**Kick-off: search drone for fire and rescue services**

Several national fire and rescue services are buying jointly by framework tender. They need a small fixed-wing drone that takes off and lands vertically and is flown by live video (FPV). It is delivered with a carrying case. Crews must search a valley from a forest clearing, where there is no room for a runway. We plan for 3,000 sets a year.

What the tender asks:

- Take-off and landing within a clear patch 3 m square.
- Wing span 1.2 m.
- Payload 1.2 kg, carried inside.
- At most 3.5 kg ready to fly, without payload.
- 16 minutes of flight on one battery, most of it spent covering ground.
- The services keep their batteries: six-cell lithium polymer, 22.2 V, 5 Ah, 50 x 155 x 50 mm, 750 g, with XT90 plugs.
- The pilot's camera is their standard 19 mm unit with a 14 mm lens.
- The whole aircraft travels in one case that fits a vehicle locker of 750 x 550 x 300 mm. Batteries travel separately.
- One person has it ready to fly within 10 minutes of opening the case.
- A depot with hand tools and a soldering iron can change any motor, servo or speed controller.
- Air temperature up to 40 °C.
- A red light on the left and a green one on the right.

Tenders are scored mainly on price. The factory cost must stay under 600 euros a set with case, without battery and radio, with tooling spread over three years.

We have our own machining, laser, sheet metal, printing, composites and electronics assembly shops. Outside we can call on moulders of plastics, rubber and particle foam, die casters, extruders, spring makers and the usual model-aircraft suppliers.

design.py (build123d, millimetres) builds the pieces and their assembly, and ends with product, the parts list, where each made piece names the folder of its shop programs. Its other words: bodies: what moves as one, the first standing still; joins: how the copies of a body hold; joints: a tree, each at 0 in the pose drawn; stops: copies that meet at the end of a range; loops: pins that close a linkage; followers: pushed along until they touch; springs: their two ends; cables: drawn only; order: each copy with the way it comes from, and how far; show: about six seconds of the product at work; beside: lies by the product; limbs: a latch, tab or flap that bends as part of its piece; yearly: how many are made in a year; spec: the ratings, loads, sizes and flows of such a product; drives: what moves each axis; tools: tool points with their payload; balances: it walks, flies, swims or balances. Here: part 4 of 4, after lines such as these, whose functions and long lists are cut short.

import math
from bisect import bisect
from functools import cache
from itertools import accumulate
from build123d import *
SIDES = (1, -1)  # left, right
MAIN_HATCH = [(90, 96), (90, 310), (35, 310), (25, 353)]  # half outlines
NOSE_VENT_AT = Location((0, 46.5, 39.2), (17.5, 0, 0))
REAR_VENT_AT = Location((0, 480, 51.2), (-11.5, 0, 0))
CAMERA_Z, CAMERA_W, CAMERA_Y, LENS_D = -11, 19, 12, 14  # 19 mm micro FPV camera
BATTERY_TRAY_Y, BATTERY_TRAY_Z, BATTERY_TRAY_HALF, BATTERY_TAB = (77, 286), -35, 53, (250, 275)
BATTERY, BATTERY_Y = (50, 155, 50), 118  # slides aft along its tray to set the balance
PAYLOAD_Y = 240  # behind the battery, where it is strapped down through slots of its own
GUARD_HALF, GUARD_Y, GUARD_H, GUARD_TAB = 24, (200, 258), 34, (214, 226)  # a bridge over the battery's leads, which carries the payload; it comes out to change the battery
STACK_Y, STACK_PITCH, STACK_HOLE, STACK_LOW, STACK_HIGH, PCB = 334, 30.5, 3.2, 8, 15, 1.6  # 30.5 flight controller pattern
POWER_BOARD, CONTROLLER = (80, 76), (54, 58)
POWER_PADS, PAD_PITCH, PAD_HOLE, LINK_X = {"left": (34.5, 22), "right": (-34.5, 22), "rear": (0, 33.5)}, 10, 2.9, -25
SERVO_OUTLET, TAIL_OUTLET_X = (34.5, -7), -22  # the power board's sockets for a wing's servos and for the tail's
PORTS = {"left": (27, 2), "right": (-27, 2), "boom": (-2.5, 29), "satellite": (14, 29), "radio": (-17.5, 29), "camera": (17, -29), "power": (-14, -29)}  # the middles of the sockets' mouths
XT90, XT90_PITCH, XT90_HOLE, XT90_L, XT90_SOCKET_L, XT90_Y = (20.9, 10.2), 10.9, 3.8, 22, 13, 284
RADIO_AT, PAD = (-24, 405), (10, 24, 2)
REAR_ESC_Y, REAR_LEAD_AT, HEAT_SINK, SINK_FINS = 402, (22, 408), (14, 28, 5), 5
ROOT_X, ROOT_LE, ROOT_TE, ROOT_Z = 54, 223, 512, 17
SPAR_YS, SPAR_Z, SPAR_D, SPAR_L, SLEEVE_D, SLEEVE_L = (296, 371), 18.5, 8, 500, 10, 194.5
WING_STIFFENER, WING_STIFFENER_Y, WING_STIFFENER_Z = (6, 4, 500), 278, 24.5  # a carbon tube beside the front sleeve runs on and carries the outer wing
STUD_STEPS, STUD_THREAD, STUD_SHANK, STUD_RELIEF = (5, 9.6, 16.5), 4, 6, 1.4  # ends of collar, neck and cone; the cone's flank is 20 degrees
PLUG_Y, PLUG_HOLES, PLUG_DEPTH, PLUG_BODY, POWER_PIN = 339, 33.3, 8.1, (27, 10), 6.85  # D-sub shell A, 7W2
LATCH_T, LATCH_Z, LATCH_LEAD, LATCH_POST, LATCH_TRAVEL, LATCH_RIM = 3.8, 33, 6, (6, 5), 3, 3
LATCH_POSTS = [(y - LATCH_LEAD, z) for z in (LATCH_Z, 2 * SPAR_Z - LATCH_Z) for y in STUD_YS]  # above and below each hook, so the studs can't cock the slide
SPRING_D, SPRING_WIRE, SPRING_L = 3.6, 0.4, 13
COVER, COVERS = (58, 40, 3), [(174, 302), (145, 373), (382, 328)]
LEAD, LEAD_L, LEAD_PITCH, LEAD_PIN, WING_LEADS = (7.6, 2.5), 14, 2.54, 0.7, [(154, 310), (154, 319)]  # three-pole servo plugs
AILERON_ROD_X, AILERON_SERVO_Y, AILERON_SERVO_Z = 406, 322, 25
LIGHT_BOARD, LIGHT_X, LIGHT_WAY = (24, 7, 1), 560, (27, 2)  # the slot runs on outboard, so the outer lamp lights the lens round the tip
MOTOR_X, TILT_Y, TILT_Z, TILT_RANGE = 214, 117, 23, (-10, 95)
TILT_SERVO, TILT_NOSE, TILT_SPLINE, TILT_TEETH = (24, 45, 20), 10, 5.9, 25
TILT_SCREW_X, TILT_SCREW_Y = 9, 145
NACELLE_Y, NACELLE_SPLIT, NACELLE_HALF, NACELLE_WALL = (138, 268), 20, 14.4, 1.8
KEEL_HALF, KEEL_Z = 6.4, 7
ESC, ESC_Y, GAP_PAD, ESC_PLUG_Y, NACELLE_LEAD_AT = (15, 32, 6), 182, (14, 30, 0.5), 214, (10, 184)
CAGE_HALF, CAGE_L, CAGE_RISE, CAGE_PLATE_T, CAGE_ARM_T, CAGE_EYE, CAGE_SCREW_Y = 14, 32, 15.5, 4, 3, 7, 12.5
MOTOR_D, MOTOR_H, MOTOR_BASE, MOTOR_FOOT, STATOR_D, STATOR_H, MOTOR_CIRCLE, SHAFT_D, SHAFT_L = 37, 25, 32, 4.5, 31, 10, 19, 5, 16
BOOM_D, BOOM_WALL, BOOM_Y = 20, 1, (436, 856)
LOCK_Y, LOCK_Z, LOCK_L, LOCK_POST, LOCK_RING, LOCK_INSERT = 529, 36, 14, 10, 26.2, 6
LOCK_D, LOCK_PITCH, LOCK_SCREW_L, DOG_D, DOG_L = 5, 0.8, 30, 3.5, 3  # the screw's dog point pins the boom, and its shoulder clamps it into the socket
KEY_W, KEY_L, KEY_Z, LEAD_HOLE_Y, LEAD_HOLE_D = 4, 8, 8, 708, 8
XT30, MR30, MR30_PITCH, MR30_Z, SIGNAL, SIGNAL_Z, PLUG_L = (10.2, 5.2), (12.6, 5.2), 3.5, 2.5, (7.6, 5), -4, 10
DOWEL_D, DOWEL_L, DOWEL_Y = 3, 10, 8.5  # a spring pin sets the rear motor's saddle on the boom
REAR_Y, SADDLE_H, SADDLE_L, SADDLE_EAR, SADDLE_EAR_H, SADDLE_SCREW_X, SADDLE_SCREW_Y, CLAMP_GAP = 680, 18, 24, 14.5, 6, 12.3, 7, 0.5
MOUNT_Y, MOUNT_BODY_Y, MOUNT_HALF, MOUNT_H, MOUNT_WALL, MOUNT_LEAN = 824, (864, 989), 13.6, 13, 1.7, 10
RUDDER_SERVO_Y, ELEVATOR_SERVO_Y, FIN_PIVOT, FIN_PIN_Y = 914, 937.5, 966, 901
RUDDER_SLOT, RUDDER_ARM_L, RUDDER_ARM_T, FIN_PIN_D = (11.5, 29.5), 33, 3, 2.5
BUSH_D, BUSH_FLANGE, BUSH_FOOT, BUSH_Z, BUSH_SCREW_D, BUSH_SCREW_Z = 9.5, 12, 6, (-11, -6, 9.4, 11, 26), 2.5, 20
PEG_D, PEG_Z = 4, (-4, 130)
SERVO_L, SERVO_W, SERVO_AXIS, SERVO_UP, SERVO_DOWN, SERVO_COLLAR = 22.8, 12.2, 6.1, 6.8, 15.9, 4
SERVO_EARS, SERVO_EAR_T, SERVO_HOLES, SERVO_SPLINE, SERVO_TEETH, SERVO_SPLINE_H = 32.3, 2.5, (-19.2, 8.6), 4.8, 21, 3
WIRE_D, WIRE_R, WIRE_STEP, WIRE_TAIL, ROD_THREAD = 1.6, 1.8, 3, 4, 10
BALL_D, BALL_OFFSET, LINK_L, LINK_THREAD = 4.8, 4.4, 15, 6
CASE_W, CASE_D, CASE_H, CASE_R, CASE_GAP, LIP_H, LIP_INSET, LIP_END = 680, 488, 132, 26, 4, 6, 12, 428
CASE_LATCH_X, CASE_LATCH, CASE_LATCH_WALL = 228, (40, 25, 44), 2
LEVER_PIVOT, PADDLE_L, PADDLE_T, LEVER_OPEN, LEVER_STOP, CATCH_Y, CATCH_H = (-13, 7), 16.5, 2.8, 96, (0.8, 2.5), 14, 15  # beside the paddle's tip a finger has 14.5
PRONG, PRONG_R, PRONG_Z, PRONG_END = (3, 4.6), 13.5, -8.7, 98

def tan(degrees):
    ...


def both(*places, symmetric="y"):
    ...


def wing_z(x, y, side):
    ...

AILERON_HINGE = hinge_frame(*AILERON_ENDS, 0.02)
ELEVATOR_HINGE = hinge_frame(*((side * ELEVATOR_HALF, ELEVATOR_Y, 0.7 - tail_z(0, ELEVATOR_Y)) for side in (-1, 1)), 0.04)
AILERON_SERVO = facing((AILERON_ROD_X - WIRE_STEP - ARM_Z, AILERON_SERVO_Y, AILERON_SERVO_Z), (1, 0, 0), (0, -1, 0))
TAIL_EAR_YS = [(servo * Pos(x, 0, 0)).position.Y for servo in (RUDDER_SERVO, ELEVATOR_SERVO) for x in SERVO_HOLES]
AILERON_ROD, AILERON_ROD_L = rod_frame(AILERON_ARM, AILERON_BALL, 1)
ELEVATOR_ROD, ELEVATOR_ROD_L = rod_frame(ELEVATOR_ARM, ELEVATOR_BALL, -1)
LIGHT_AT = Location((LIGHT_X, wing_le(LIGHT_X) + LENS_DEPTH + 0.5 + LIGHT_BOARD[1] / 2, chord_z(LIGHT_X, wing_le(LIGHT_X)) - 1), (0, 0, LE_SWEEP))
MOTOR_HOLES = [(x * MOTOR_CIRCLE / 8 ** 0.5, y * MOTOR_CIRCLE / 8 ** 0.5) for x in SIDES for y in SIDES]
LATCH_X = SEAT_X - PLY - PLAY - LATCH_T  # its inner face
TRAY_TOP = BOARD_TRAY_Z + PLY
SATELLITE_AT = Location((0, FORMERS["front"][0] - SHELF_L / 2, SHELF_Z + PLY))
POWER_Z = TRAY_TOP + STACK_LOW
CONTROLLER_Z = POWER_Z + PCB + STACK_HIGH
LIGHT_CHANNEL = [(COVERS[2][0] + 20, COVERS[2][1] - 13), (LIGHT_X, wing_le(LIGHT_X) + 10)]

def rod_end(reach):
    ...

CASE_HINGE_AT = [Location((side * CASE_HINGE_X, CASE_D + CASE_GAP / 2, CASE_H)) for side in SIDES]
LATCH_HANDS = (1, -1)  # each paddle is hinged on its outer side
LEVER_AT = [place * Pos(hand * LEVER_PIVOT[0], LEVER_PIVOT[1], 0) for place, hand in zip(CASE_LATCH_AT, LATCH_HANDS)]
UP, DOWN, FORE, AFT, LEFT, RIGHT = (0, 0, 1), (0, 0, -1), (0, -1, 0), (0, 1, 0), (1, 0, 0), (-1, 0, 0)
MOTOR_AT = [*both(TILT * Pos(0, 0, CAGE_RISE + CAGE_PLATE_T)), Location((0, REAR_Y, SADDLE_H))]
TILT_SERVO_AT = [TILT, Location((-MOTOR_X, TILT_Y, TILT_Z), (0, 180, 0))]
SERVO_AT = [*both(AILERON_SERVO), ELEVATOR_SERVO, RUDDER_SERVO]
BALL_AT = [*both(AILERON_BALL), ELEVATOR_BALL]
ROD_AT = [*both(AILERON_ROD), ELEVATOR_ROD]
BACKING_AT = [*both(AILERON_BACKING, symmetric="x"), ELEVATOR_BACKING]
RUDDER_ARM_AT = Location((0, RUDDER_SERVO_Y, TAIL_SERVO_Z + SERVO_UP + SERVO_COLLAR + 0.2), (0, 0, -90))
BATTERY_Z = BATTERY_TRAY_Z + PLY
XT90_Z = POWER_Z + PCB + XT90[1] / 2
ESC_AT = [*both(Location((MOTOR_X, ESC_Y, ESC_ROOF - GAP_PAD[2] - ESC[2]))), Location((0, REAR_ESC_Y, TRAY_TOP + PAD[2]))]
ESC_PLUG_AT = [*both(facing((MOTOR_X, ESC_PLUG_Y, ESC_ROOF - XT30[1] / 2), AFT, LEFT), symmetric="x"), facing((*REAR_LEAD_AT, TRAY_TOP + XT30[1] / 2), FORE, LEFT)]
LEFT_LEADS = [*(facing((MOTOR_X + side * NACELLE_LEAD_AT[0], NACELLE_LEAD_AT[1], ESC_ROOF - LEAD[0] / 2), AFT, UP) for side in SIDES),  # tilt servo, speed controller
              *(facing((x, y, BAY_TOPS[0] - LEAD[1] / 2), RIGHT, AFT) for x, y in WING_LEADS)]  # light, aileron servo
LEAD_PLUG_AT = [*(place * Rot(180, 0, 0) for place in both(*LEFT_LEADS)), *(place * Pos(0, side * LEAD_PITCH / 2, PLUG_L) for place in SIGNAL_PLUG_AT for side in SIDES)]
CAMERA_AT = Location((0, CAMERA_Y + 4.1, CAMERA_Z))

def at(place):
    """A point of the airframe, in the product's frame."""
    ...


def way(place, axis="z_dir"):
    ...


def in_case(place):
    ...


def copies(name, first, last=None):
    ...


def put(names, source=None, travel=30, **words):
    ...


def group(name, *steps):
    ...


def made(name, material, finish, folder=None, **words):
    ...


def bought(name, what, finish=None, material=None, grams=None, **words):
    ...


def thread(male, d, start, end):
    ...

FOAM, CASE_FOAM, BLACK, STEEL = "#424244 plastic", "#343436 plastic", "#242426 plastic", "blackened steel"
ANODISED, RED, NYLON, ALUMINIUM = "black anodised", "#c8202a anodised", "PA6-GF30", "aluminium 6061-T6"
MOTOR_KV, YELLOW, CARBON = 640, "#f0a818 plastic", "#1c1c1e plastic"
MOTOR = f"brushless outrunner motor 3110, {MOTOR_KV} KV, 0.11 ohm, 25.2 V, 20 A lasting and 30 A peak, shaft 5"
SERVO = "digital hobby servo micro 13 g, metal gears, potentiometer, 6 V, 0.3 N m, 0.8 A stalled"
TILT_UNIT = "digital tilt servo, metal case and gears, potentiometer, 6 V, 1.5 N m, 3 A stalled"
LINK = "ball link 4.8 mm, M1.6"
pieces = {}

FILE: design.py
for entry in [
    *[made(name, "foam", FOAM) for name in ("Left shell", "Right shell", "Nose", "Main hatch", "Rear hatch", "Left wing", "Right wing", "Left aileron", "Right aileron", "Bay cover", "Foam pad", "Tailplane", "Elevator", "Fin")],
    *[made(name, "foam", CASE_FOAM) for name in ("Case base", "Case lid", "Wing shelf")],
    *[made(name, "ASA", BLACK) for name in ("Hatch grip", "Hatch frame", "Nose vent", "Rear vent", "Camera plate", "Latch housing", "Case catch")],
    *[made(name, NYLON, BLACK) for name in ("Left seat plate", "Right seat plate", "Lock collar", "Socket cap", "Plug carrier", "Left root rib", "Right root rib", "Left nacelle top", "Right nacelle top", "Left nacelle bottom",
                                            "Right nacelle bottom", "Clockwise propeller", "Anticlockwise propeller", "Control horn", "Backing plate", "Tail mount top", "Tail mount bottom", "Fin foot", "Latch lever",
                                            "Right latch lever", "Case handle")],
    *[made(name, "plywood", "plywood") for name in ("Side plate", "Battery tray", "Board tray", "Front former", "Rear former", "Receiver shelf", "Guard top", "Guard cheek")],
    *[made(name, "rubber CR", "#424244 rubber") for name in ("Aileron hinge", "Elevator hinge")],
    *[made(name, ALUMINIUM, ANODISED) for name in ("Boom", "Boom socket", "Drive arm", "Idle arm", "Saddle cap")],
    made("Motor plate", ALUMINIUM, ANODISED, threads=[thread(False, 2, (x * CAGE_HALF, y * CAGE_SCREW_Y, CAGE_PLATE_T / 2), (x * (CAGE_HALF - 6), y * CAGE_SCREW_Y, CAGE_PLATE_T / 2)) for x in SIDES for y in SIDES]),
    made("Motor saddle", ALUMINIUM, ANODISED),
    made("Wing stud", ALUMINIUM, ANODISED, threads=[thread(True, STUD_THREAD, (0, 0, -STUD_SHANK), (0, 0, -STUD_RELIEF))]),
    made("Rudder arm", ALUMINIUM, RED), made("Fin bush", ALUMINIUM, RED),
    made("Wing latch", "acetal (POM)", BLACK), made("Latch spring", "stainless steel 304", "stainless steel"),
    *[made(name, "stainless steel 304", "stainless steel", threads=[thread(True, WIRE_D, (rod_end(reach), 0, WIRE_STEP), (rod_end(reach) - ROD_THREAD, 0, WIRE_STEP))])
      for name, reach in (("Aileron rod", AILERON_ROD_L), ("Elevator rod", ELEVATOR_ROD_L))],
    made("Left lens", "PC", "#e0202c plastic"), made("Right lens", "PC", "#18c840 plastic"),
    *[made(name, "FR4", "green") for name in ("Power board", "Flight controller", "Red light board", "Green light board")],
    made("Case hinge", "PP", BLACK, flexible=True),
    bought("Sill magnet", "MAGNET 6x3"), bought("Hatch magnet", "MAGNET 6x3"),
    bought("Camera", "FPV camera 19 mm with video transmitter, 5 V 1.5 W", BLACK, "ABS", 9, threads=[thread(False, 2, (x * CAMERA_W / 2, 0, 0), (x * (CAMERA_W / 2 - 4), 0, 0)) for x in SIDES]),
    *[bought(name, size, STEEL) for name, size in (
        ("Camera screw", "ISO4762 M2x5"), ("Arm screw", "ISO4762 M2x5"), ("Tilt servo screw", "ISO4762 M2x6"), ("Cage screw", "ISO4762 M2x8"), ("Saddle screw", "ISO4762 M2x8"),
        ("Tail clamp screw", "ISO4762 M2.5x10"), ("Tray screw", "ISO7380 M3x6"), ("Board screw", "ISO7380 M3x5"), ("Spline screw", "ISO7380 M3x6"), ("Pivot screw", "ISO7380 M3x8"),
        ("Rear motor screw", "ISO7380 M3x8"), ("Front motor screw", "ISO10642 M3x8"), ("Fin set screw", "ISO4026 M2.5x3"), ("Propeller nut", "ISO7040 M5"), ("Spline washer", "ISO7089 M3"),
        ("Nacelle screw", "TAPPING 2.2x9.5"), ("Servo screw", "TAPPING 2.2x9.5"), ("Handle screw", "TAPPING 4.2x16"), ("Aileron horn screw", "TAPPING 2.2x13"),
        *((name, "TAPPING 2.2x6.5") for name in ("Latch screw", "Socket screw", "Plug screw", "Elevator horn screw", "Mount screw")))],
    bought("Link screw", "ISO4762 M2x10"), bought("Link nut", "ISO10511 M2"), bought("Latch washer", "ISO7089 M3"), bought("Arm washer", "ISO7089 M2"),
    bought("Lock insert", f"INSERT M{LOCK_D}x{LOCK_INSERT}"), bought("Stud insert", "INSERT M4x6"), bought("Clamp insert", "INSERT M2.5x4"),
    bought("Fin drive pin", "ISO2338 2.5x16"), bought("Lever pin", f"stainless steel wire pin 2 x {CASE_LATCH[2] - 1}", "stainless steel", "stainless steel 304", 1.1),
    bought("Friction ring", "ORING 2x1.5"), bought("Handle washer", "mudguard washer 4.3 x 30 x 1", STEEL, "steel", 5.4),
    bought("Idle bearing inner ring", "BEARING 683"), bought("Idle bearing outer ring", "BEARING 683"), bought("Bearing shim", "shim ring 3 x 4.3 x 0.3", "steel", "steel", 0.02),
    bought("Boom lock screw", "wing head thumb screw M5 x 30 with dog point and nylon locking patch", BLACK, "steel", 5, threads=[thread(True, LOCK_D, (0, 0, 0), (0, 0, DOG_L - LOCK_SCREW_L))]),
    bought("Saddle pin", f"slotted spring pin ISO 8752 {DOWEL_D} x {DOWEL_L}", "steel", "spring steel", 0.35),
    bought("Lower standoff", "hexagon standoff M3 x 8, female-female, aluminium", ANODISED, "aluminium", 0.4, threads=[thread(False, 3, (0, 0, 0), (0, 0, STACK_LOW))]),
    bought("Upper standoff", "anti-vibration standoff M3, 6 x 15, male-female, steel ends on silicone of 30 Shore A", "black rubber", "steel", 1.2,
           threads=[thread(True, 3, (0, 0, 0), (0, 0, -4)), thread(False, 3, (0, 0, STACK_HIGH), (0, 0, STACK_HIGH - 5))]),
    bought("Wing socket", "D-sub 7W2 socket, 40 A power and 7.5 A signal contacts", BLACK, "PBT", 8), bought("Wing plug", "D-sub 7W2 plug, 40 A power and 7.5 A signal contacts", BLACK, "PBT", 8),
    bought("Boom power plug", "MR30 three-pole plug, 30 A", YELLOW, "PA6", 1.2), bought("Boom power socket", "MR30 three-pole socket, 30 A", YELLOW, "PA6", 1.2),
    bought("Controller plug", "XT30 plug, 30 A", YELLOW, "PA6", 1), bought("Controller socket", "XT30 socket, 30 A", YELLOW, "PA6", 1),
    bought("Battery plug", "XT90PW board plug, 90 A", YELLOW, "PA6", 8.5), bought("Battery socket", "XT90 socket, 90 A", YELLOW, "PA6", 7),
    bought("Lead plug", "keyed servo plug, 3 poles, 2.54 pitch, 3.5 A", BLACK, "PBT", 0.3), bought("Lead socket", "keyed servo socket, 3 poles, 2.54 pitch, 3.5 A", BLACK, "PBT", 0.4),
    bought("Signal plug", "double-ended pin plug 2 x 3, 2.54 pitch, 3 A", BLACK, "PBT", 0.5), bought("Signal socket", "pin socket 2 x 3, 2.54 pitch, 3 A", BLACK, "PBT", 0.5),
    bought("Wing spar", "carbon fibre tube 8 x 6 x 500", CARBON, "carbon fibre", 17), bought("Spar sleeve", f"carbon fibre telescoping tube 10 x 8.1 x {SLEEVE_L}", CARBON, "carbon fibre", 8),
    bought("Tail stiffener", "carbon fibre rod 3 x 440", CARBON, "carbon fibre", 4.7), bought("Fin peg", f"carbon fibre rod 4 x {PEG_Z[1] - PEG_Z[0]}", CARBON, "carbon fibre", 2.6),
    bought("Tail spar", "carbon fibre strip 6 x 1 x 360", CARBON, "carbon fibre", 3.3), bought("Wing stiffener", "carbon fibre tube 6 x 4 x 500", CARBON, "carbon fibre", 12),
    bought("Battery", "lithium polymer battery pack 6S, 22.2 V, 5 Ah, 30 C, with balance lead", "#20407c plastic", "lithium polymer", 750),
    bought("Thermal pad", "self-adhesive thermal gap pad, 3 W/m K, 14 x 30 x 0.5", "grey rubber", "silicone", 0.6),
    bought("Heat sink", "self-adhesive heat sink 14 x 28 x 5", ANODISED, "aluminium", 2.3),
    bought("Lead grommet", "rubber grommet for an 8 mm hole", "black rubber", "rubber", 0.2),
    bought("Battery strap", "hook-and-loop strap 20 x 250", "#1a1a1a fabric", "fabric", 5),
    bought("Payload strap", "hook-and-loop strap 20 x 350", "#1a1a1a fabric", "fabric", 7),
    bought("Main fuse", "surface-mount fuse 125 A, 32 V", "#dcdcdc plastic", "ceramic", 2),
    bought("Satellite receiver", "GNSS receiver module with compass, 25 x 25, 5 V 0.3 W", "#c8a878 plastic", "ceramic", 12),
    bought("Radio receiver", "radio control receiver 2.4 GHz, 5 V 0.5 W", BLACK, "FR4", 2.5),
    bought("Speed controller", "brushless speed controller 35 A, 6S, 25.2 V", "#303880 plastic", "FR4", 10),
    bought("Motor base", MOTOR, ANODISED, "aluminium 7075", 14, threads=[thread(False, 3, (x, y, 0), (x, y, MOTOR_FOOT)) for x, y in MOTOR_HOLES]),
    bought("Motor windings", MOTOR, "#3a2418 paint", "copper on silicon steel", 33),
    bought("Magnet ring", MOTOR, "#77777a paint", "steel", 26),
    bought("Motor bell", MOTOR, ANODISED, "aluminium and steel", 11, threads=[thread(True, SHAFT_D, (0, 0, MOTOR_H + 4), (0, 0, MOTOR_H + SHAFT_L))]),
    bought("Servo case", SERVO, BLACK, "PA6", 12.5), bought("Servo arm", SERVO, "#dcdcdc plastic", "POM", 0.4),
    bought("Servo output", SERVO, "steel", "steel", 0.7, threads=[thread(False, 2, (0, 0, SERVO_UP + SERVO_COLLAR + SERVO_SPLINE_H), (0, 0, SERVO_UP + 1))]),
    bought("Tilt servo case", TILT_UNIT, ANODISED, "aluminium", 42, threads=[thread(False, 3, (-CAGE_HALF, 0, 0), (7 - CAGE_HALF, 0, 0)), *(
        thread(False, 2, (x * TILT_SCREW_X, TILT_SCREW_Y - TILT_Y, z * TILT_SERVO[2] / 2), (x * TILT_SCREW_X, TILT_SCREW_Y - TILT_Y, z * (TILT_SERVO[2] / 2 - 5))) for x in SIDES for z in SIDES)]),
    bought("Tilt servo output", TILT_UNIT, "steel", "steel", 1.1, threads=[thread(False, 3, (0, 0, CAGE_HALF + CAGE_ARM_T), (0, 0, CAGE_HALF + CAGE_ARM_T - 6))]),
    bought("Ball link", LINK, BLACK, "PA6", 0.3, threads=[thread(False, WIRE_D, (-LINK_L, 0, 0), (LINK_THREAD + 1.5 - LINK_L, 0, 0))]), bought("Link ball", LINK, "steel", "steel", 0.3),
]:
    pieces.update(entry)

MOTOR_PARTS = ("Motor base", "Motor windings", "Motor bell", "Magnet ring")
# At full throttle on a full pack the propeller holds the motor to 12,600 rpm: 19.7 V of back EMF, and 28 A through the 0.2 ohm of winding, controller, leads and pack
TORQUE_PER_AMP, MOTOR_AMPS, TOP_RPM = 60 / (2 * math.pi * MOTOR_KV), (20, 28), 12600  # lasting and at full throttle: 17.6 and 24.7 N of thrust a rotor
SERVO_THROW = {"aileron": 34, "elevator": 28, "rudder": 76}
SURFACE_THROW, RUDDER_THROW, LOCK_OPEN, SNAP_BEND = 20, 25, 1800, 3
PULLED = {"wing": 220, "boom": 170, "tail": 45, "fin": 35}  # how far each module slides before it is free
bodies, joins, joints, loops, drives, stops, springs, limbs, followers = {"fuselage": []}, [], [], [], [], [], [], [], []


def join(how, holder, *others):
    joins.extend([other, holder, how] for other in others)


def joint(name, kind, parent, members, point, axis, limits=None, **words):
    """A joint and the body that it moves, which has its name."""
    bodies[name] = list(members)
    joints.append({"name": name, "type": kind, "on": parent, "moves": name, "at": point, "axis": list(axis), **({"range": list(limits)} if limits else {}), **words})


def rotor(name, parent, k, propeller, axis):
    joint(name, "hinge", parent, [f"Motor bell-{k}", f"Magnet ring-{k}", propeller, f"Propeller nut-{k}"], at(MOTOR_AT[k - 1]), axis)
    drives.append({"joint": name, "by": [f"Motor base-{k}", f"Motor bell-{k}"], "rated": round(TORQUE_PER_AMP * MOTOR_AMPS[0], 2), "peak": round(TORQUE_PER_AMP * MOTOR_AMPS[1], 2), "speed": 6 * TOP_RPM})


def servo(name, parent, k, members, throw):
    joint(name, "hinge", parent, [f"Servo output-{k}", f"Arm screw-{k}", *members], at(SERVO_AT[k - 1]), way(SERVO_AT[k - 1]), (-throw, throw))
    drives.append({"joint": name, "by": [f"Servo case-{k}", f"Servo output-{k}"], "rated": 0.1, "peak": 0.3, "speed": 600})


def control_surface(name, parent, k, panel, surface, strip, rod_name, horn_screw, hinge):
    """A hinged surface with its servo, rod and horn. Gives the steps that fit the horn, and those that hook up the rod."""
    horn, plate, ball, link = (f"{piece}-{k}" for piece in ("Control horn", "Backing plate", "Link ball", "Ball link"))
    joint(name, "hinge", parent, [surface, horn, plate, horn_screw, ball, f"Link screw-{k}", f"Link nut-{k}"], at(hinge), way(hinge, "x_dir"), (-SURFACE_THROW - 2, SURFACE_THROW + 2), flexes=strip)
    servo(f"{name} servo", parent, k, [f"Servo arm-{k}"], SERVO_THROW[name.split()[-1]])
    # The rod's Z bend is hooked through the arm's hole, and turns and rocks in it
    joint(f"{name} rod", "ball", f"{name} servo", [rod_name, link], at(ROD_AT[k - 1]), way(ROD_AT[k - 1]))
    loops.append({"between": [f"{name} rod", name], "type": "ball", "at": at(BALL_AT[k - 1]), "axis": way(BALL_AT[k - 1])})
    join("glue", strip, panel, surface)  # for good, with contact cement on primed foam
    join("glue", surface, horn, plate)
    up, out = way(BACKING_AT[k - 1]), way(BALL_AT[k - 1])
    down, back = [-v for v in up], [-v for v in out]
    return ([put(strip, AFT, 20), put(surface, AFT, 20), put(horn, up), put(plate, down), put(horn_screw, down)],
            [put(rod_name, in_place="threaded"), put([link, ball], way(ROD_AT[k - 1], "x_dir")), put(f"Link screw-{k}", out, 15), put(f"Link nut-{k}", back, 6)])


def wing_side(k, side, hand):
    """All of one side: k is 1 on the left and 2 on the right. Gives the groups that are built aside."""
    def each(name, count=1):
        return copies(name, (k - 1) * count + 1, k * count)

    name, out, inward = hand.lower(), (side, 0, 0), (-side, 0, 0)
    wing, rib, top, bottom, seat, lens, aileron = (f"{hand} {piece}-1" for piece in ("wing", "root rib", "nacelle top", "nacelle bottom", "seat plate", "lens", "aileron"))
    latch, spring, plate, servo_case, drive_arm, idle_arm, pad, esc, side_plate = (
        f"{piece}-{k}" for piece in ("Wing latch", "Latch spring", "Motor plate", "Tilt servo case", "Drive arm", "Idle arm", "Thermal pad", "Speed controller", "Side plate"))
    light, propeller = ("Red light board-1", "Clockwise propeller-1") if side > 0 else ("Green light board-1", "Anticlockwise propeller-1")
    studs, inserts, motor, rings = each("Wing stud", 2), each("Stud insert", 2), [f"{part}-{k}" for part in MOTOR_PARTS], [f"Idle bearing {part} ring-{k}" for part in ("inner", "outer")]
    sockets, plugs, sleeves = each("Lead socket", 4) + each("Controller socket"), each("Lead plug", 4) + each("Controller plug"), each("Spar sleeve", 2)
    spring_y, spring_x = LATCH_POSTS[0][0] + LATCH_POST[0] / 2 + 0.05, side * (LATCH_X + LATCH_T / 2)

    joint(f"{name} latch", "slide", "fuselage", [latch], at((spring_x, PLUG_Y, LATCH_Z)), FORE, (0, LATCH_TRAVEL))
    stops.extend({"joint": f"{name} latch", "at": end, "between": [latch, seat]} for end in (0, LATCH_TRAVEL))
    springs.append({"copy": spring, "from": ["fuselage", at((spring_x, spring_y, LATCH_Z))], "to": [f"{name} latch", at((spring_x, spring_y + SPRING_L, LATCH_Z))]})
    joint(f"{name} wing", "slide", "fuselage", [
        wing, rib, top, bottom, lens, light, servo_case, pad, esc, rings[0], *studs, *inserts, *sleeves, *each("Wing stiffener"), *sockets, *plugs, *each("Bay cover", 3), *each("Aileron hinge"), *each("Wing plug"), *each("Plug screw", 2),
        *each("Nacelle screw", 4), *each("Tilt servo screw", 4), *each("Bearing shim"), *each("Pivot screw"), *each("Servo case")],
        at((side * ROOT_X, SPAR_YS[0], SPAR_Z)), out, (0, PULLED["wing"]), comes_out=True, after={f"{name} latch": LATCH_TRAVEL}, holds_by=[latch, studs[0]])
    joint(f"{name} tilt", "hinge", f"{name} wing", [
        plate, drive_arm, idle_arm, rings[1], *motor[:2], *each("Tilt servo output"), *each("Spline washer"), *each("Spline screw"), *each("Cage screw", 4), *each("Front motor screw", 4)],
        at(TILT_SERVO_AT[k - 1]), LEFT, TILT_RANGE)
    drives.append({"joint": f"{name} tilt", "by": [servo_case, f"Tilt servo output-{k}"], "rated": 0.5, "peak": 1.5, "speed": 400})
    rotor(f"{name} rotor", f"{name} tilt", k, propeller, (0, 0, -side))
    hinge_steps, rod_steps = control_surface(f"{name} aileron", f"{name} wing", k, wing, aileron, f"Aileron hinge-{k}", f"Aileron rod-{k}", f"Aileron horn screw-{k}", both(AILERON_HINGE)[k - 1])

    join("glue", side_plate, seat, "Battery tray-1", "Board tray-1", f"{hand} shell-1")
    join("glue", wing, rib, lens, light, f"Servo case-{k}", *sleeves, *each("Wing stiffener"), *each("Bay cover", 3), *sockets[2:4])
    join("glue", top, wing, sleeves[0], *sockets[:2], sockets[4])  # the lower half is only screwed on, so the controller and the tilt servo can be unplugged and changed
    join("glue", pad, top, esc)  # the pads, the inline sockets and the bay covers are self-adhesive, and peel off
    for socket, plug in zip(sockets, plugs):
        join("press", socket, plug)
    join("press", rib, *inserts)  # all inserts are knurled, and are pressed in hot
    join("press", idle_arm, rings[1])
    return [
        group(f"{name} seat", put(side_plate), put(seat, out), put(latch, inward), put(spring, inward), put(each("Latch washer", 4), inward), put(each("Latch screw", 4), inward),
              put(each("Wing socket"), out), put(each("Socket screw", 2), out)),
        group(f"{name} rib", put(rib), put(inserts, inward), put(studs, inward), put(each("Wing plug"), inward), put(each("Plug screw", 2), inward)),
        group(f"{name} aileron servo", put([f"Servo case-{k}", f"Servo output-{k}", f"Servo arm-{k}"]), put(each("Arm screw"), out)),
        *[group(f"{name} lead {n}", put(socket), put(plug, source, 8)) for n, (socket, plug, source) in enumerate(zip(sockets, plugs, (FORE, FORE, out, out, FORE)), 1)],
        group(f"{name} nacelle", put(top), put(pad, DOWN), put(esc, DOWN), put([servo_case, f"Tilt servo output-{k}"], DOWN), put(each("Tilt servo screw", 4)[:2], UP)),
        group(f"{name} idle arm", put(idle_arm), put(rings, inward)),
        group(f"{name} motor", put(plate), put(motor, UP), put(each("Front motor screw", 4), DOWN)),
        group(f"{name} wing", put(wing), put(sleeves, inward, SLEEVE_L + 10), put(each("Wing stiffener"), inward, WING_STIFFENER[2] + 10),
              *[put(f"@{name} lead {n}", inward, 130) for n in (3, 4)], put(f"@{name} rib", inward),
              put(f"@{name} aileron servo", DOWN, 45), put(each("Bay cover", 3), DOWN),
              *hinge_steps, *rod_steps, put(light, FORE), put(lens, (side * 0.7, -0.7, 0)), put(f"@{name} nacelle", UP), *[put(f"@{name} lead {n}", DOWN) for n in (1, 2, 5)],
              put(bottom, DOWN), put(each("Nacelle screw", 4), DOWN),
              put(each("Tilt servo screw", 4)[2:], DOWN), put(drive_arm, out), put(each("Spline washer"), out), put(each("Spline screw"), out), put(f"@{name} idle arm", inward),
              put(each("Bearing shim"), inward), put(each("Pivot screw"), inward), put(f"@{name} motor", UP), put(each("Cage screw", 4)[:2], out), put(each("Cage screw", 4)[2:], inward),
              put(propeller, UP), put(each("Propeller nut"), UP))]


side_groups = [*wing_side(1, 1, "Left"), *wing_side(2, -1, "Right")]

joint("boom lock", "screw", "fuselage", ["Boom lock screw-1"], at((0, LOCK_Y, LOCK_Z)), UP, (0, round(360 * LOCK_SCREW_L / LOCK_PITCH)), pitch=LOCK_PITCH, comes_out=True)
joint("boom", "slide", "fuselage", [
    "Boom-1", "Lead grommet-1", "Motor saddle-1", "Saddle cap-1", "Motor base-3", "Motor windings-3", "Saddle pin-1", "Boom power socket-1", *copies("Plug carrier", 1, 2), *copies("Signal socket", 1, 2),
    *copies("Rear motor screw", 1, 4), *copies("Saddle screw", 1, 4)], at((0, LOCK_Y, 0)), AFT, (0, PULLED["boom"]), comes_out=True, after={"boom lock": LOCK_OPEN}, holds_by=["Boom lock screw-1", "Boom-1"])
rotor("rear rotor", "boom", 3, "Clockwise propeller-2", DOWN)
joint("tail", "slide", "boom", [
    "Tailplane-1", "Tail stiffener-1", "Tail spar-1", "Elevator hinge-1", "Tail mount top-1", "Tail mount bottom-1", "Plug carrier-3", "Signal plug-2", *copies("Lead plug", 11, 12),
    *copies("Servo case", 3, 4), *copies("Servo screw", 1, 4), *copies("Mount screw", 1, 2), *copies("Clamp insert", 1, 2), *copies("Tail clamp screw", 1, 2)], at((0, BOOM_Y[1], 0)), AFT, (0, PULLED["tail"]), comes_out=True, holds_by=["Tail mount bottom-1", "Boom-1"])
elevator_steps, elevator_rod_steps = control_surface("elevator", "tail", 3, "Tailplane-1", "Elevator-1", "Elevator hinge-1", "Elevator rod-1", "Elevator horn screw-1", ELEVATOR_HINGE)
servo("rudder servo", "tail", 4, ["Rudder arm-1", "Arm washer-1"], SERVO_THROW["rudder"])
joint("rudder", "hinge", "tail", ["Fin bush-1"], at((0, FIN_PIVOT, MOUNT_H)), UP, (-RUDDER_THROW - 1, RUDDER_THROW + 1))
joint("fin lock", "screw", "rudder", ["Fin set screw-1"], at((0, FIN_PIVOT, BUSH_SCREW_Z)), AFT, (0, 2200), pitch=0.45, comes_out=True)
joint("fin", "slide", "rudder", ["Fin-1", "Fin foot-1", "Fin peg-1", "Fin drive pin-1"], at((0, FIN_PIVOT, BUSH_Z[-1])), UP, (0, PULLED["fin"]), comes_out=True, after={"fin lock": 360},
      holds_by=["Fin set screw-1", "Fin peg-1"])
loops.append({"between": ["rudder servo", "fin"], "type": "slot", "at": at((0, FIN_PIN_Y, RUDDER_ARM_AT.position.Z + RUDDER_ARM_T / 2)), "axis": list(UP), "along": list(FORE)})

CASE_OUTSIDE = ["Case base-1", "Case handle-1", *copies("Case hinge", 1, 2), *copies("Latch housing", 1, 2), *copies("Lever pin", 1, 2), *copies("Handle screw", 1, 2)]
joint("case", "slide", "fuselage", [*CASE_OUTSIDE, *copies("Friction ring", 1, 2), *copies("Handle washer", 1, 2)], in_case(Pos(0, CASE_D / 2, 0)), UP, (0, 50), loose=True)
LEVERS = ["Latch lever-1", "Right latch lever-1"]
for k, (lever, place, hand) in enumerate(zip(LEVERS, LEVER_AT, LATCH_HANDS), 1):
    joint(f"case latch {k}", "hinge", "case", [lever], in_case(place * Pos(0, 0, -20)), (0, 0, -hand), (0, LEVER_OPEN), holds_by=[lever, f"Latch housing-{k}"])
    (x0, x1), root = sorted((-4 * hand, (PRONG_R + 4) * hand)), 3.5
    limbs.append({"name": f"latch snap {k}", "of": lever, "box": [[x0, root, PRONG_Z - 3], [x1, PRONG_R + 4, PRONG_Z + 3]],
                  "at": in_case(place * Pos(hand * math.sqrt(PRONG_R ** 2 - root ** 2), root, PRONG_Z)), "axis": [0, 0, hand], "range": [0, SNAP_BEND]})
    followers.append({"joint": f"latch snap {k}", "between": [f"latch snap {k}", f"Latch housing-{k}"], "toward": -1})
    join("glue", f"Latch housing-{k}", "Case base-1", f"Lever pin-{k}")
    join("glue", "Case lid-1", f"Case catch-{k}")
    join("snap", f"Case hinge-{k}", "Case base-1", "Case lid-1")
joint("case lid", "hinge", "case", ["Case lid-1", "Wing shelf-1", *copies("Case catch", 1, 2)], in_case(CASE_HINGE_AT[0]), LEFT, (0, 180), flexes="Case hinge-1", holds_by="hand",
      after={"case latch 1": LEVER_OPEN, "case latch 2": LEVER_OPEN})

join("glue", "Case lid-1", "Wing shelf-1")
join("press", "Case base-1", "Case handle-1")  # the pegs are tight in the foam; the screws and washers carry the load
join("glue", "Left shell-1", "Right shell-1", "Nose-1", "Rear vent-1", "Rear former-1", "Battery tray-1", *copies("Sill magnet", 1, 8)[::2])
join("glue", "Right shell-1", "Nose-1", "Rear vent-1", "Front former-1", "Battery tray-1", *copies("Sill magnet", 1, 8)[1::2])
join("glue", "Nose-1", "Nose vent-1", "Camera plate-1")
join("glue", "Main hatch-1", "Hatch grip-1", "Hatch frame-1", *copies("Hatch magnet", 1, 4))
join("glue", "Rear hatch-1", *copies("Hatch magnet", 5, 8))
# Both hatches lift off by hand and have no joint; the main one's tongue hooks under the bay's front edge
joins.extend([f"Hatch magnet-{k}", f"Sill magnet-{k}", "magnet"] for k in range(1, 9))
join("glue", "Boom socket-1", "Socket cap-1", "Rear former-1", "Lock collar-1")
join("glue", "Front former-1", "Socket cap-1", "Board tray-1", "Receiver shelf-1")
join("glue", "Foam pad-1", "Board tray-1", "Speed controller-3")
join("glue", "Foam pad-2", "Receiver shelf-1", "Satellite receiver-1")
join("glue", "Foam pad-3", "Board tray-1", "Radio receiver-1")
join("glue", "Speed controller-3", "Heat sink-1")
join("glue", "Board tray-1", "Controller socket-3")
join("press", "Controller socket-3", "Controller plug-3")
join("press", "Signal plug-1", *copies("Lead plug", 9, 10))
join("press", "Signal plug-2", *copies("Lead plug", 11, 12))
join("press", "Lock collar-1", "Lock insert-1")
join("tie", "Battery-1", *copies("Battery strap", 1, 2))  # hook-and-loop straps through the tray's slots, opened for each charge
join("glue", "Guard top-1", *copies("Guard cheek", 1, 2))
join("glue", "Battery tray-1", "Payload strap-1")  # its middle is stuck under the tray before the shells close; its ends come up through the slots, and close over the guard and the payload
join("solder", "Power board-1", "Battery plug-1", "Main fuse-1")
join("press", "Battery plug-1", "Battery socket-1")  # like all the leads, plugged in by hand and held by its sprung contacts
join("glue", "Socket cap-1", "Boom power plug-1", "Signal plug-1")
join("glue", "Plug carrier-1", "Boom power socket-1", "Signal socket-1", "Boom-1")
join("glue", "Plug carrier-2", "Signal socket-2", "Boom-1")
join("glue", "Plug carrier-3", "Signal plug-2", "Tail mount bottom-1")
join("press", "Motor saddle-1", "Saddle pin-1")
join("clamp", "Boom-1", "Motor saddle-1", "Saddle cap-1")
join("glue", "Tailplane-1", "Tail stiffener-1", "Tail spar-1", "Tail mount bottom-1")  # the upper shell is only screwed on, so the servos can be changed
join("press", "Tail mount top-1", *copies("Clamp insert", 1, 2))
join("glue", "Fin-1", "Fin foot-1", "Fin peg-1")
join("glue", "Fin foot-1", "Fin drive pin-1")

# Screws that go into metal get a medium threadlocker, except the boom's and the fin's, which are undone in the field; the boom's screw and the nuts of the propellers and the links lock themselves.
# Each propeller is balanced on its reamed bore before it is fitted.
order = [
    *side_groups,
    group("socket cap", put("Socket cap-1"), put("Boom power plug-1", FORE), put("Signal plug-1", FORE)),
    group("boom socket", put("Boom socket-1"), put("@socket cap", FORE), put("Front former-1", FORE, 40), put("Rear former-1", AFT, 100), put("Lock collar-1", AFT, 80), put("Lock insert-1", UP),
          put("Receiver shelf-1", FORE), put("Foam pad-2", UP), put("Satellite receiver-1", UP)),
    group("rear controller lead", put("Controller socket-3"), put("Controller plug-3", AFT, 8)),
    group("lead guard", put("Guard top-1"), put(copies("Guard cheek", 1, 2), DOWN)),
    group("board tray", put("Board tray-1"), put(copies("Lower standoff", 1, 4), UP), put(copies("Tray screw", 1, 4), DOWN), put("Power board-1", UP), put("Battery plug-1", UP), put("Main fuse-1", UP), put(copies("Upper standoff", 1, 4), UP),
          put("Flight controller-1", UP), put(copies("Board screw", 1, 4), UP), put("Foam pad-3", UP), put("Radio receiver-1", UP),
          put("Foam pad-1", UP), put("Speed controller-3", UP), put("Heat sink-1", UP), put("@rear controller lead", UP)),
    group("camera", put("Camera plate-1"), put("Camera-1", AFT), put("Camera screw-1", LEFT, 10), put("Camera screw-2", RIGHT, 10)),
    group("nose", put("Nose-1"), put("@camera", FORE), put("Nose vent-1", way(NOSE_VENT_AT))),
    group("main hatch", put("Main hatch-1"), put("Hatch grip-1", UP), put("Hatch frame-1", DOWN), put(copies("Hatch magnet", 1, 4), DOWN)),
    group("rear hatch", put("Rear hatch-1"), put(copies("Hatch magnet", 5, 8), DOWN)),
    group("boom front plugs", put("Plug carrier-1"), put("Boom power socket-1", FORE), put("Signal socket-1", FORE)),
    group("boom rear plug", put("Plug carrier-2"), put("Signal socket-2", AFT)),
    group("rear motor", put("Motor saddle-1"), put("Saddle pin-1", UP), put([f"{part}-3" for part in MOTOR_PARTS], UP), put(copies("Rear motor screw", 1, 4), DOWN)),
    group("boom", put("Boom-1"), put("@boom front plugs", FORE), put("@boom rear plug", AFT), put("Lead grommet-1", UP), put("@rear motor", UP), put("Saddle cap-1", DOWN),
          put(copies("Saddle screw", 1, 4), DOWN), put("Clockwise propeller-2", UP), put("Propeller nut-3", UP)),
    group("tail plug", put("Plug carrier-3"), put("Signal plug-2", FORE), put("Lead plug-11", AFT, 8), put("Lead plug-12", AFT, 8)),
    group("mount top", put("Tail mount top-1"), put(copies("Clamp insert", 1, 2), UP)),
    group("tail", put("Tailplane-1"), put(["Tail stiffener-1", "Tail spar-1"], DOWN), *elevator_steps, put("Tail mount bottom-1", DOWN), put("@tail plug", UP), put(["Servo case-3", "Servo output-3"], UP),
          put(["Servo case-4", "Servo output-4"], UP), put(copies("Servo screw", 1, 4), UP), put("Fin bush-1", UP, 40), put("@mount top", UP, 40), put(copies("Mount screw", 1, 2), DOWN),
          put(copies("Tail clamp screw", 1, 2), DOWN), put("Servo arm-3", UP), put("Rudder arm-1", UP), put("Arm washer-1", UP), put(copies("Arm screw", 3, 4), UP), *elevator_rod_steps),
    group("fin", put("Fin-1"), put("Fin foot-1", DOWN), put("Fin peg-1", DOWN, 115), put("Fin drive pin-1", DOWN)),
    put("@left seat"), put("@board tray", RIGHT), put("Battery tray-1", RIGHT), put("@right seat", RIGHT), put("@boom socket", AFT), *[put(f"Lead plug-{k}", path=[[0, -25, 0], [0, 0, 90]]) for k in (10, 9)],
    put("Left shell-1", LEFT, 90), put("Right shell-1", RIGHT, 90), put(copies("Sill magnet", 1, 8), UP), put("Rear vent-1", way(REAR_VENT_AT)), put("@nose", FORE),
    put("Battery-1", path=[[0, 60, 0], [0, 0, 130]]), put(copies("Battery strap", 1, 2), in_place="wound"), put("@lead guard", UP, 130), put("Payload strap-1", in_place="wound"),
    put("Battery socket-1", path=[[0, -12, 0], [0, 0, 130]]),
    put("@boom", AFT, PULLED["boom"]), put("Boom lock screw-1", UP, 35), put("@tail", AFT, PULLED["tail"]), put("@fin", UP, PULLED["fin"]), put("Fin set screw-1", AFT, 5),
    put(copies("Wing spar", 1, 2), LEFT, 330), put("@left wing", LEFT, PULLED["wing"], aside={"Wing latch-1": [0, -LATCH_TRAVEL, 0]}),
    put("@right wing", RIGHT, PULLED["wing"], aside={"Wing latch-2": [0, -LATCH_TRAVEL, 0]}),
    put("@rear hatch", UP), put("@main hatch", UP, 40, turn={"at": at((0, MAIN_HATCH[0][1], 53)), "axis": list(LEFT), "angle": 32}),
    *[group(f"case latch {k}", put(f"Latch housing-{k}"), put(lever, FORE), put(f"Friction ring-{k}", FORE), put(f"Lever pin-{k}", UP, 50)) for k, lever in enumerate(LEVERS, 1)],
    put("Case base-1", UP), put(["@case latch 1"], UP, 60), put(["@case latch 2"], UP, 60), put("Case handle-1", FORE, 40), put(copies("Handle washer", 1, 2), AFT), put(copies("Handle screw", 1, 2), AFT),
    put("Case lid-1", AFT), put("Wing shelf-1", UP, 80), put(copies("Case hinge", 1, 2), UP), put(copies("Case catch", 1, 2), UP)]

CORE_D, SERVO_CORES, LIGHT_CORES = 1.1, ("black", "red", "white"), ("black", "red")
FEEDER_D, PHASE_D, PHASE_PITCH = 3, 2.3, 2.4  # 16 and 18 AWG in silicone


def cable(d, colour, *stretches, side=1):
    """Each stretch is a body and the corners of the way over it; the corners are rounded."""
    corners = [(body, Vector(side * x, y, z)) for body, *points in stretches for x, y, z in points]
    legs = [b - a for (_, a), (_, b) in zip(corners, corners[1:])]
    stations = [(*corners[0], legs[0])]
    for k, ((body, corner), before, after) in enumerate(zip(corners[1:], legs, legs[1:])):
        room = min(before.length * (0.9 if k == 0 else 0.49), after.length * (0.9 if k == len(legs) - 2 else 0.49))
        cut = min(room, 5 * d * max(tan(before.get_angle(after) / 2), 0.5))
        stations += [(body, corner - before.normalized() * cut, before), (body, corner + after.normalized() * cut, after)]
    stations.append((*corners[-1], legs[-1]))
    return {"d": d, "finish": f"{colour} rubber", "through": [[body, at(point), [round(v, 4) for v in leg.normalized()]] for body, point, leg in stations]}


def ribbon(colours, across, *stretches, side=1):
    """A flat lead: its cores lie side by side along the direction given."""
    steps = [Vector(across) * CORE_D * (k - (len(colours) - 1) / 2) for k in range(len(colours))]
    return [cable(CORE_D, colour, *((body, *(step + point for point in points)) for body, *points in stretches), side=side) for colour, step in zip(colours, steps)]


def port(name, out=0.0):
    """The mouth of a socket on the flight controller, or a point that far before it."""
    x, y = PORTS[name]
    across = abs(x) == CONTROLLER[0] / 2
    return x + out * math.copysign(across, x), STACK_Y + y + out * math.copysign(not across, y), CONTROLLER_Z + PCB + 2


def lead_end(place, out=0.0, length=LEAD_L):
    """Where the wires leave an inline plug, or a point that far behind it."""
    return tuple((place * Pos(0, 0, length + out)).position)

def wing_cables(side, name):
    wing, plug_x, socket_x, (pad_x, pads_y) = f"{name} wing", ROOT_X + PLUG_DEPTH + 4.5, ROOT_X - 4.5, POWER_PADS["left"]
    duct_z, esc_z, esc_front, esc_rear = SPAR_Z + SLEEVE_D / 2 + 4.7, ESC_AT[0].position.Z + ESC[2] / 2, ESC_Y - ESC[1] / 2, ESC_Y + ESC[1] / 2
    servo_x, keel_z, foot_z = AILERON_SERVO.position.X - SERVO_DOWN, KEEL_Z + NACELLE_WALL + 2, MOTOR_AT[0].position.Z + MOTOR_FOOT / 2
    tilt_socket, esc_socket, light_socket, aileron_socket = LEFT_LEADS
    tilt_plug, esc_plug, light_plug, aileron_plug = LEAD_PLUG_AT[:4]
    (outlet_x, outlet_y), xt30_z = SERVO_OUTLET, ESC_PLUG_AT[0].position.Z

    def to_nacelle(y, x, z=duct_z):
        return [(plug_x, PLUG_Y + y, SPAR_Z), (100, PLUG_Y + y, SPAR_Z), (170, PLUG_Y + y, z), (MOTOR_X + x, PLUG_Y + y, z)]

    def over_stiffener(x, z=duct_z):
        return (MOTOR_X + x, SPAR_YS[0], z), (MOTOR_X + x, WING_STIFFENER_Y, WING_STIFFENER_Z + WING_STIFFENER[0] / 2 + 2), (MOTOR_X + x, ESC_PLUG_Y + 40, z)

    def to_nacelle_socket(y, hand, socket):
        low = duct_z - 3.2
        return *to_nacelle(y, hand * 4, low), *over_stiffener(hand * 5, low + 0.5), (MOTOR_X + hand * 4, ESC_PLUG_Y - 4, low), lead_end(socket, 4), lead_end(socket)

    def to_bay_socket(y, socket):
        return (plug_x, PLUG_Y + y, SPAR_Z), (plug_x + 8, PLUG_Y + y, SPAR_Z), (90, PLUG_Y + y, 25), lead_end(socket, 20), lead_end(socket)

    def to_servo_bay(plug, run, deep):
        return lead_end(plug), lead_end(plug, run), (182, PLUG_Y - 6, SPAR_Z), *((x, PLUG_Y, wing_z(x, PLUG_Y, -1) + deep) for x in (MOTOR_X - 4, COVERS[2][0] - 24))

    leads = [(2.2, "black", ("fuselage", port("left", -4), port("left", 5), (socket_x - 8, PLUG_Y, SPAR_Z), (socket_x, PLUG_Y, SPAR_Z))),
             (2.6, "red", ("fuselage", (outlet_x, STACK_Y + outlet_y, POWER_Z + PCB + 6), (outlet_x, STACK_Y + outlet_y, 8), (outlet_x + 4, PLUG_Y - 2.8, SPAR_Z), (socket_x, PLUG_Y - 2.8, SPAR_Z))),
             (1.4, "white", (wing, *to_nacelle_socket(-2.8, -1, esc_socket))),
             (1.4, "white", (wing, lead_end(esc_plug), lead_end(esc_plug, 12), (MOTOR_X - 1.5, esc_front - 8, esc_z + 1.5), (MOTOR_X - 1.5, esc_front, esc_z + 1.5)))]
    (light_x, light_y), (_, tip_y), light_z = *LIGHT_CHANNEL, LIGHT_AT.position.Z
    crossing_x = light_x + (LIGHT_X - light_x) * (light_y - WING_STIFFENER_Y) / (light_y - tip_y)
    under_stiffener = (crossing_x, WING_STIFFENER_Y, WING_STIFFENER_Z - WING_STIFFENER[0] / 2 - 2)
    ribbons = [(SERVO_CORES, UP, (wing, *to_nacelle_socket(-0.5, 1, tilt_socket))),
               (SERVO_CORES, UP, (wing, lead_end(tilt_plug), lead_end(tilt_plug, 8), (MOTOR_X + 6, TILT_Y - TILT_NOSE + TILT_SERVO[1], 27))),
               (SERVO_CORES, AFT, (wing, *to_bay_socket(1.9, aileron_socket))), (LIGHT_CORES, AFT, (wing, *to_bay_socket(-1.9, light_socket))),
               (SERVO_CORES, AFT, (wing, *to_servo_bay(aileron_plug, 5, 6.3), (servo_x - 4, PLUG_Y - 3, AILERON_SERVO_Z - 3.5), (servo_x, PLUG_Y - 4, AILERON_SERVO_Z - 3))),
               (LIGHT_CORES, AFT, (wing, *to_servo_bay(light_plug, 10, 4.4), (light_x, light_y, wing_z(light_x, light_y, -1) + 4.4), under_stiffener,
                                   (LIGHT_X - 8, tip_y + 2.6, light_z + 0.3), (LIGHT_X, tip_y - 1, light_z + 1.6)))]
    for pole, colour in ((-1, "red"), (1, "black")):
        pad_y, x = STACK_Y + pads_y + pole * PAD_PITCH / 2, MOTOR_X + pole * 2.5
        leads += [(FEEDER_D, colour, ("fuselage", (pad_x, pad_y, POWER_Z + PCB), (pad_x, pad_y, POWER_Z + 12), (pad_x + 3, PLUG_Y + pole * POWER_PIN, SPAR_Z), (socket_x, PLUG_Y + pole * POWER_PIN, SPAR_Z))),
                  (FEEDER_D, colour, (wing, *to_nacelle(pole * POWER_PIN, pole * 2.5), *over_stiffener(pole * 2.5), (x, ESC_PLUG_Y + 20, xt30_z), (x, ESC_PLUG_Y + PLUG_L, xt30_z))),
                  (FEEDER_D, colour, (wing, (x, ESC_PLUG_Y - PLUG_L, xt30_z), (x, esc_rear, xt30_z)))]
    for x in (MOTOR_X - PHASE_PITCH, MOTOR_X, MOTOR_X + PHASE_PITCH):  # round the servo's nose, where they go slack as the motor tilts forward
        leads.append((PHASE_D, "black", (f"{name} tilt", (x, TILT_Y - 10.5, foot_z), (x, TILT_Y - 23.5, foot_z)),
                      (wing, (x, TILT_Y - 15.5, keel_z), (x, esc_front - 13, keel_z), (x, esc_front - 8, esc_z - 1), (x, esc_front, esc_z - 1))))
    return [*(cable(*lead, side=side) for lead in leads), *(core for lead in ribbons for core in ribbon(*lead, side=side))]


# Supply: a 6S pack, 22.2 V (25.2 V full), feeds the power board through 10 AWG leads, the XT90 and a 125 A main fuse on the board; 24 A in the hover (39 A with the payload), and 88 A at most, with all three rotors at full throttle on a full pack.
#   22.2 V, 28 A each at most: through a 40 A fuse, 16 AWG leads, the wing plug (in the wings) and an XT30 to each of the three 35 A speed controllers; three 18 AWG phase leads go on to each motor, the rear one's through the MR30.
#   6 V, 5 A, twice: one converter feeds the left wing and the elevator, the other the right wing and the rudder, so a stalled servo leaves the other side alive. All stalled, a side takes
#     3 + 0.8 + 0.8 A and 0.03 A for its light. Each wing's 3.9 A go from a JST VH socket (10 A) on the power board through 20 AWG cores to the wing plug, the tail's from a JST PH socket (2 A a pin) to the boom's signal plug.
#   5 V, 2 A: the third converter, for the flight controller (3.3 V on its board), the satellite and radio receivers and the camera.
# The flight controller's nine pulse outputs go by leads of their own: motor, tilt and aileron to each wing plug; elevator and rudder to the boom's signal plug, and the rear motor to its controller.
# Each controller, servo and light ends in an inline plug: in the nacelle, under the wing's front bay cover, in the tail mount or under the rear hatch. The wing's loom comes ready soldered to its plug.
# The servos' potentiometers are inside them; the motors have no brake or encoder. The radio's disarm switch stops the motors, and pulling the XT90 cuts every rail.
# The pack has no protection board, which could cut the rotors in flight: the flight controller reads its voltage and current and lands before it is flat, and it is charged outside through its balance lead.
PLUG_BACK, RUDDER_SERVO_FRONT = BOOM_Y[0] - PLUG_L, RUDDER_SERVO_Y + SERVO_AXIS - SERVO_L
LINK_Z, REAR_ESC_Z, REAR_PADS_Y = POWER_Z + PCB + 2, ESC_AT[2].position.Z + ESC[2] / 2, STACK_Y + POWER_PADS["rear"][1]
REAR_ESC_ENDS, BOARD_ENDS = (REAR_ESC_Y - ESC[1] / 2, REAR_ESC_Y + ESC[1] / 2), (STACK_Y - POWER_BOARD[1] / 2, STACK_Y + POWER_BOARD[1] / 2)
REAR_LEAD_Z = ESC_PLUG_AT[2].position.Z
cables = [
    *wing_cables(1, "left"), *wing_cables(-1, "right"),
    *[lead for side, colour in ((1, "red"), (-1, "black")) for lead in (
        cable(5.5, colour, ("fuselage", (12, BATTERY_Y + BATTERY[1] / 2, -6), (12, 220, -6), (XT90_PITCH / 2, 252, XT90_Z), (XT90_PITCH / 2, XT90_Y - XT90_SOCKET_L, XT90_Z)), side=-side),
        cable(FEEDER_D, colour, ("fuselage", (side * PAD_PITCH / 2, REAR_PADS_Y, POWER_Z + PCB), (side * PAD_PITCH / 2, REAR_PADS_Y, POWER_Z + 11), (REAR_LEAD_AT[0] + side * 2.5, 378 - 3 * side, POWER_Z + 11),
                                 (REAR_LEAD_AT[0] + side * 2.5, 388, REAR_LEAD_Z), (REAR_LEAD_AT[0] + side * 2.5, REAR_LEAD_AT[1] - PLUG_L, REAR_LEAD_Z))),
        cable(FEEDER_D, colour, ("fuselage", (REAR_LEAD_AT[0] + side * 2.5, REAR_LEAD_AT[1] + PLUG_L, REAR_LEAD_Z), (REAR_LEAD_AT[0] + side * 2.5, 431 + 2 * side, REAR_LEAD_Z),
                                 (-side * 2.5, 431 + 2 * side, REAR_ESC_Z), (-side * 2.5, REAR_ESC_ENDS[1], REAR_ESC_Z))))],
    *[lead for x, k in ((-MR30_PITCH, -1), (0, 0), (MR30_PITCH, 1)) for lead in (
        cable(PHASE_D, "black", ("fuselage", (x, REAR_ESC_ENDS[0], REAR_ESC_Z), (x, REAR_ESC_ENDS[0] - 9, REAR_ESC_Z), (x, REAR_ESC_ENDS[0] - 9, MR30_Z), (x, PLUG_BACK, MR30_Z))),
        cable(PHASE_D, "black", ("boom", (x, BOOM_Y[0] + PLUG_L, MR30_Z), (x, 480, MR30_Z), (k * 1.6, 660, -1.4 * abs(k)), (k * 1.6, LEAD_HOLE_Y + 2.4 * abs(k) - 1.4, -1.4 * abs(k)),
                                 (k * 1.6, LEAD_HOLE_Y + 2.4 * abs(k) - 1.4, SADDLE_H + MOTOR_FOOT / 2), (k * PHASE_PITCH, REAR_Y + 10.5, SADDLE_H + MOTOR_FOOT / 2))))],
    cable(2.2, "black", ("fuselage", (LINK_X, BOARD_ENDS[0] + 4, LINK_Z), (LINK_X, 284, LINK_Z), port("power", 21), port("power", -4))),
    cable(1.8, "black", ("fuselage", port("boom", -4), port("boom", 6), (-10, 384, 0), (-6, 400, SIGNAL_Z + 1.3), lead_end(LEAD_PLUG_AT[8], 6), lead_end(LEAD_PLUG_AT[8]))),
    cable(2.2, "red", ("fuselage", (TAIL_OUTLET_X, BOARD_ENDS[1] - 4, LINK_Z), (TAIL_OUTLET_X, 382, LINK_Z), (-9, 396, SIGNAL_Z - 1.3), lead_end(LEAD_PLUG_AT[9], 6), lead_end(LEAD_PLUG_AT[9]))),
    cable(1.4, "white", ("fuselage", port("boom", -4), port("boom", 5), (-13, 376, -2), (-13, 376, REAR_ESC_Z), (-6, 380, REAR_ESC_Z), (-6, REAR_ESC_ENDS[0], REAR_ESC_Z))),
    cable(2, "black", ("fuselage", port("satellite", -4), port("satellite", 22), *((8, SATELLITE_AT.position.Y - y, SATELLITE_AT.position.Z + PAD[2] + 4) for y in (30, 12.5)))),
    cable(2, "black", ("fuselage", port("radio", -4), port("radio", 10), *((RADIO_AT[0], RADIO_AT[1] - y, TRAY_TOP + PAD[2] + 2) for y in (21, 12)))),
    cable(1.6, "black", ("fuselage", (0, CAMERA_AT.position.Y + 8, CAMERA_Z), (0, 32, CAMERA_Z), (33, 32, CAMERA_Z), (33, 70, BATTERY_TRAY_Z - 5), (33, 289, BATTERY_TRAY_Z - 10), (33, 289, port("camera")[2]), port("camera", 5), port("camera", -4))),
    cable(2.6, "black", ("boom", (0, BOOM_Y[0] + PLUG_L, SIGNAL_Z), (0, 480, SIGNAL_Z), (0, 560, -6), (0, 760, -6), (0, 820, SIGNAL_Z), (0, BOOM_Y[1] - PLUG_L, SIGNAL_Z))),
    *ribbon(SERVO_CORES, LEFT, ("tail", lead_end(LEAD_PLUG_AT[10]), lead_end(LEAD_PLUG_AT[10], 4), (4.4, 890, -3), (4.4, RUDDER_SERVO_FRONT, -3))),
    *ribbon(SERVO_CORES, UP, ("tail", lead_end(LEAD_PLUG_AT[11]), lead_end(LEAD_PLUG_AT[11], 4), (-7.5, 892, -7), (-7.5, 924, -7), (-4.6, ELEVATOR_SERVO_Y - SERVO_AXIS, -7)))]

product = {
    "name": "Tilt-rotor VTOL fixed-wing FPV drone with carrying case",
    "yearly": 3000,
    "pieces": pieces, "bodies": bodies, "joins": joins, "joints": joints, "loops": loops, "stops": stops, "springs": springs, "limbs": limbs, "followers": followers,
    "drives": drives, "cables": cables, "order": order,
    "balances": True,
    "beside": [*CASE_OUTSIDE, *bodies["case lid"], *LEVERS],
    "tools": [{"on": "Guard top-1", "at": at((0, PAYLOAD_Y, BATTERY_Z + GUARD_H)), "payload_kg": 1.2}],
    "spec": {"grams": 2770, "volts": 22.2, "watts": 330, "run_hours": 0.27},  # the mean of a flight that is mostly on the wing
    "show": [
        {"move": {"left rotor": 1080, "right rotor": 1080, "rear rotor": 1080}, "seconds": 1, "steady": True},
        {"move": {"left rotor": 1800, "right rotor": 1800, "rear rotor": 1800, "left tilt": -10, "right tilt": 10}, "seconds": 0.7, "steady": True},
        {"move": {"left rotor": 3240, "right rotor": 3240, "rear rotor": 2880, "left tilt": 45, "right tilt": 45}, "seconds": 1.3, "steady": True},
        {"move": {"left tilt": 90, "right tilt": 90, "left aileron servo": 32, "right aileron servo": 32, "elevator servo": 26, "rudder servo": 70}, "seconds": 1},
        {"move": {"left aileron servo": -32, "right aileron servo": -32, "elevator servo": -26, "rudder servo": -70}, "seconds": 1},
        {"move": {"left tilt": 0, "right tilt": 0, "left aileron servo": 0, "right aileron servo": 0, "elevator servo": 0, "rudder servo": 0}, "seconds": 1}],
}
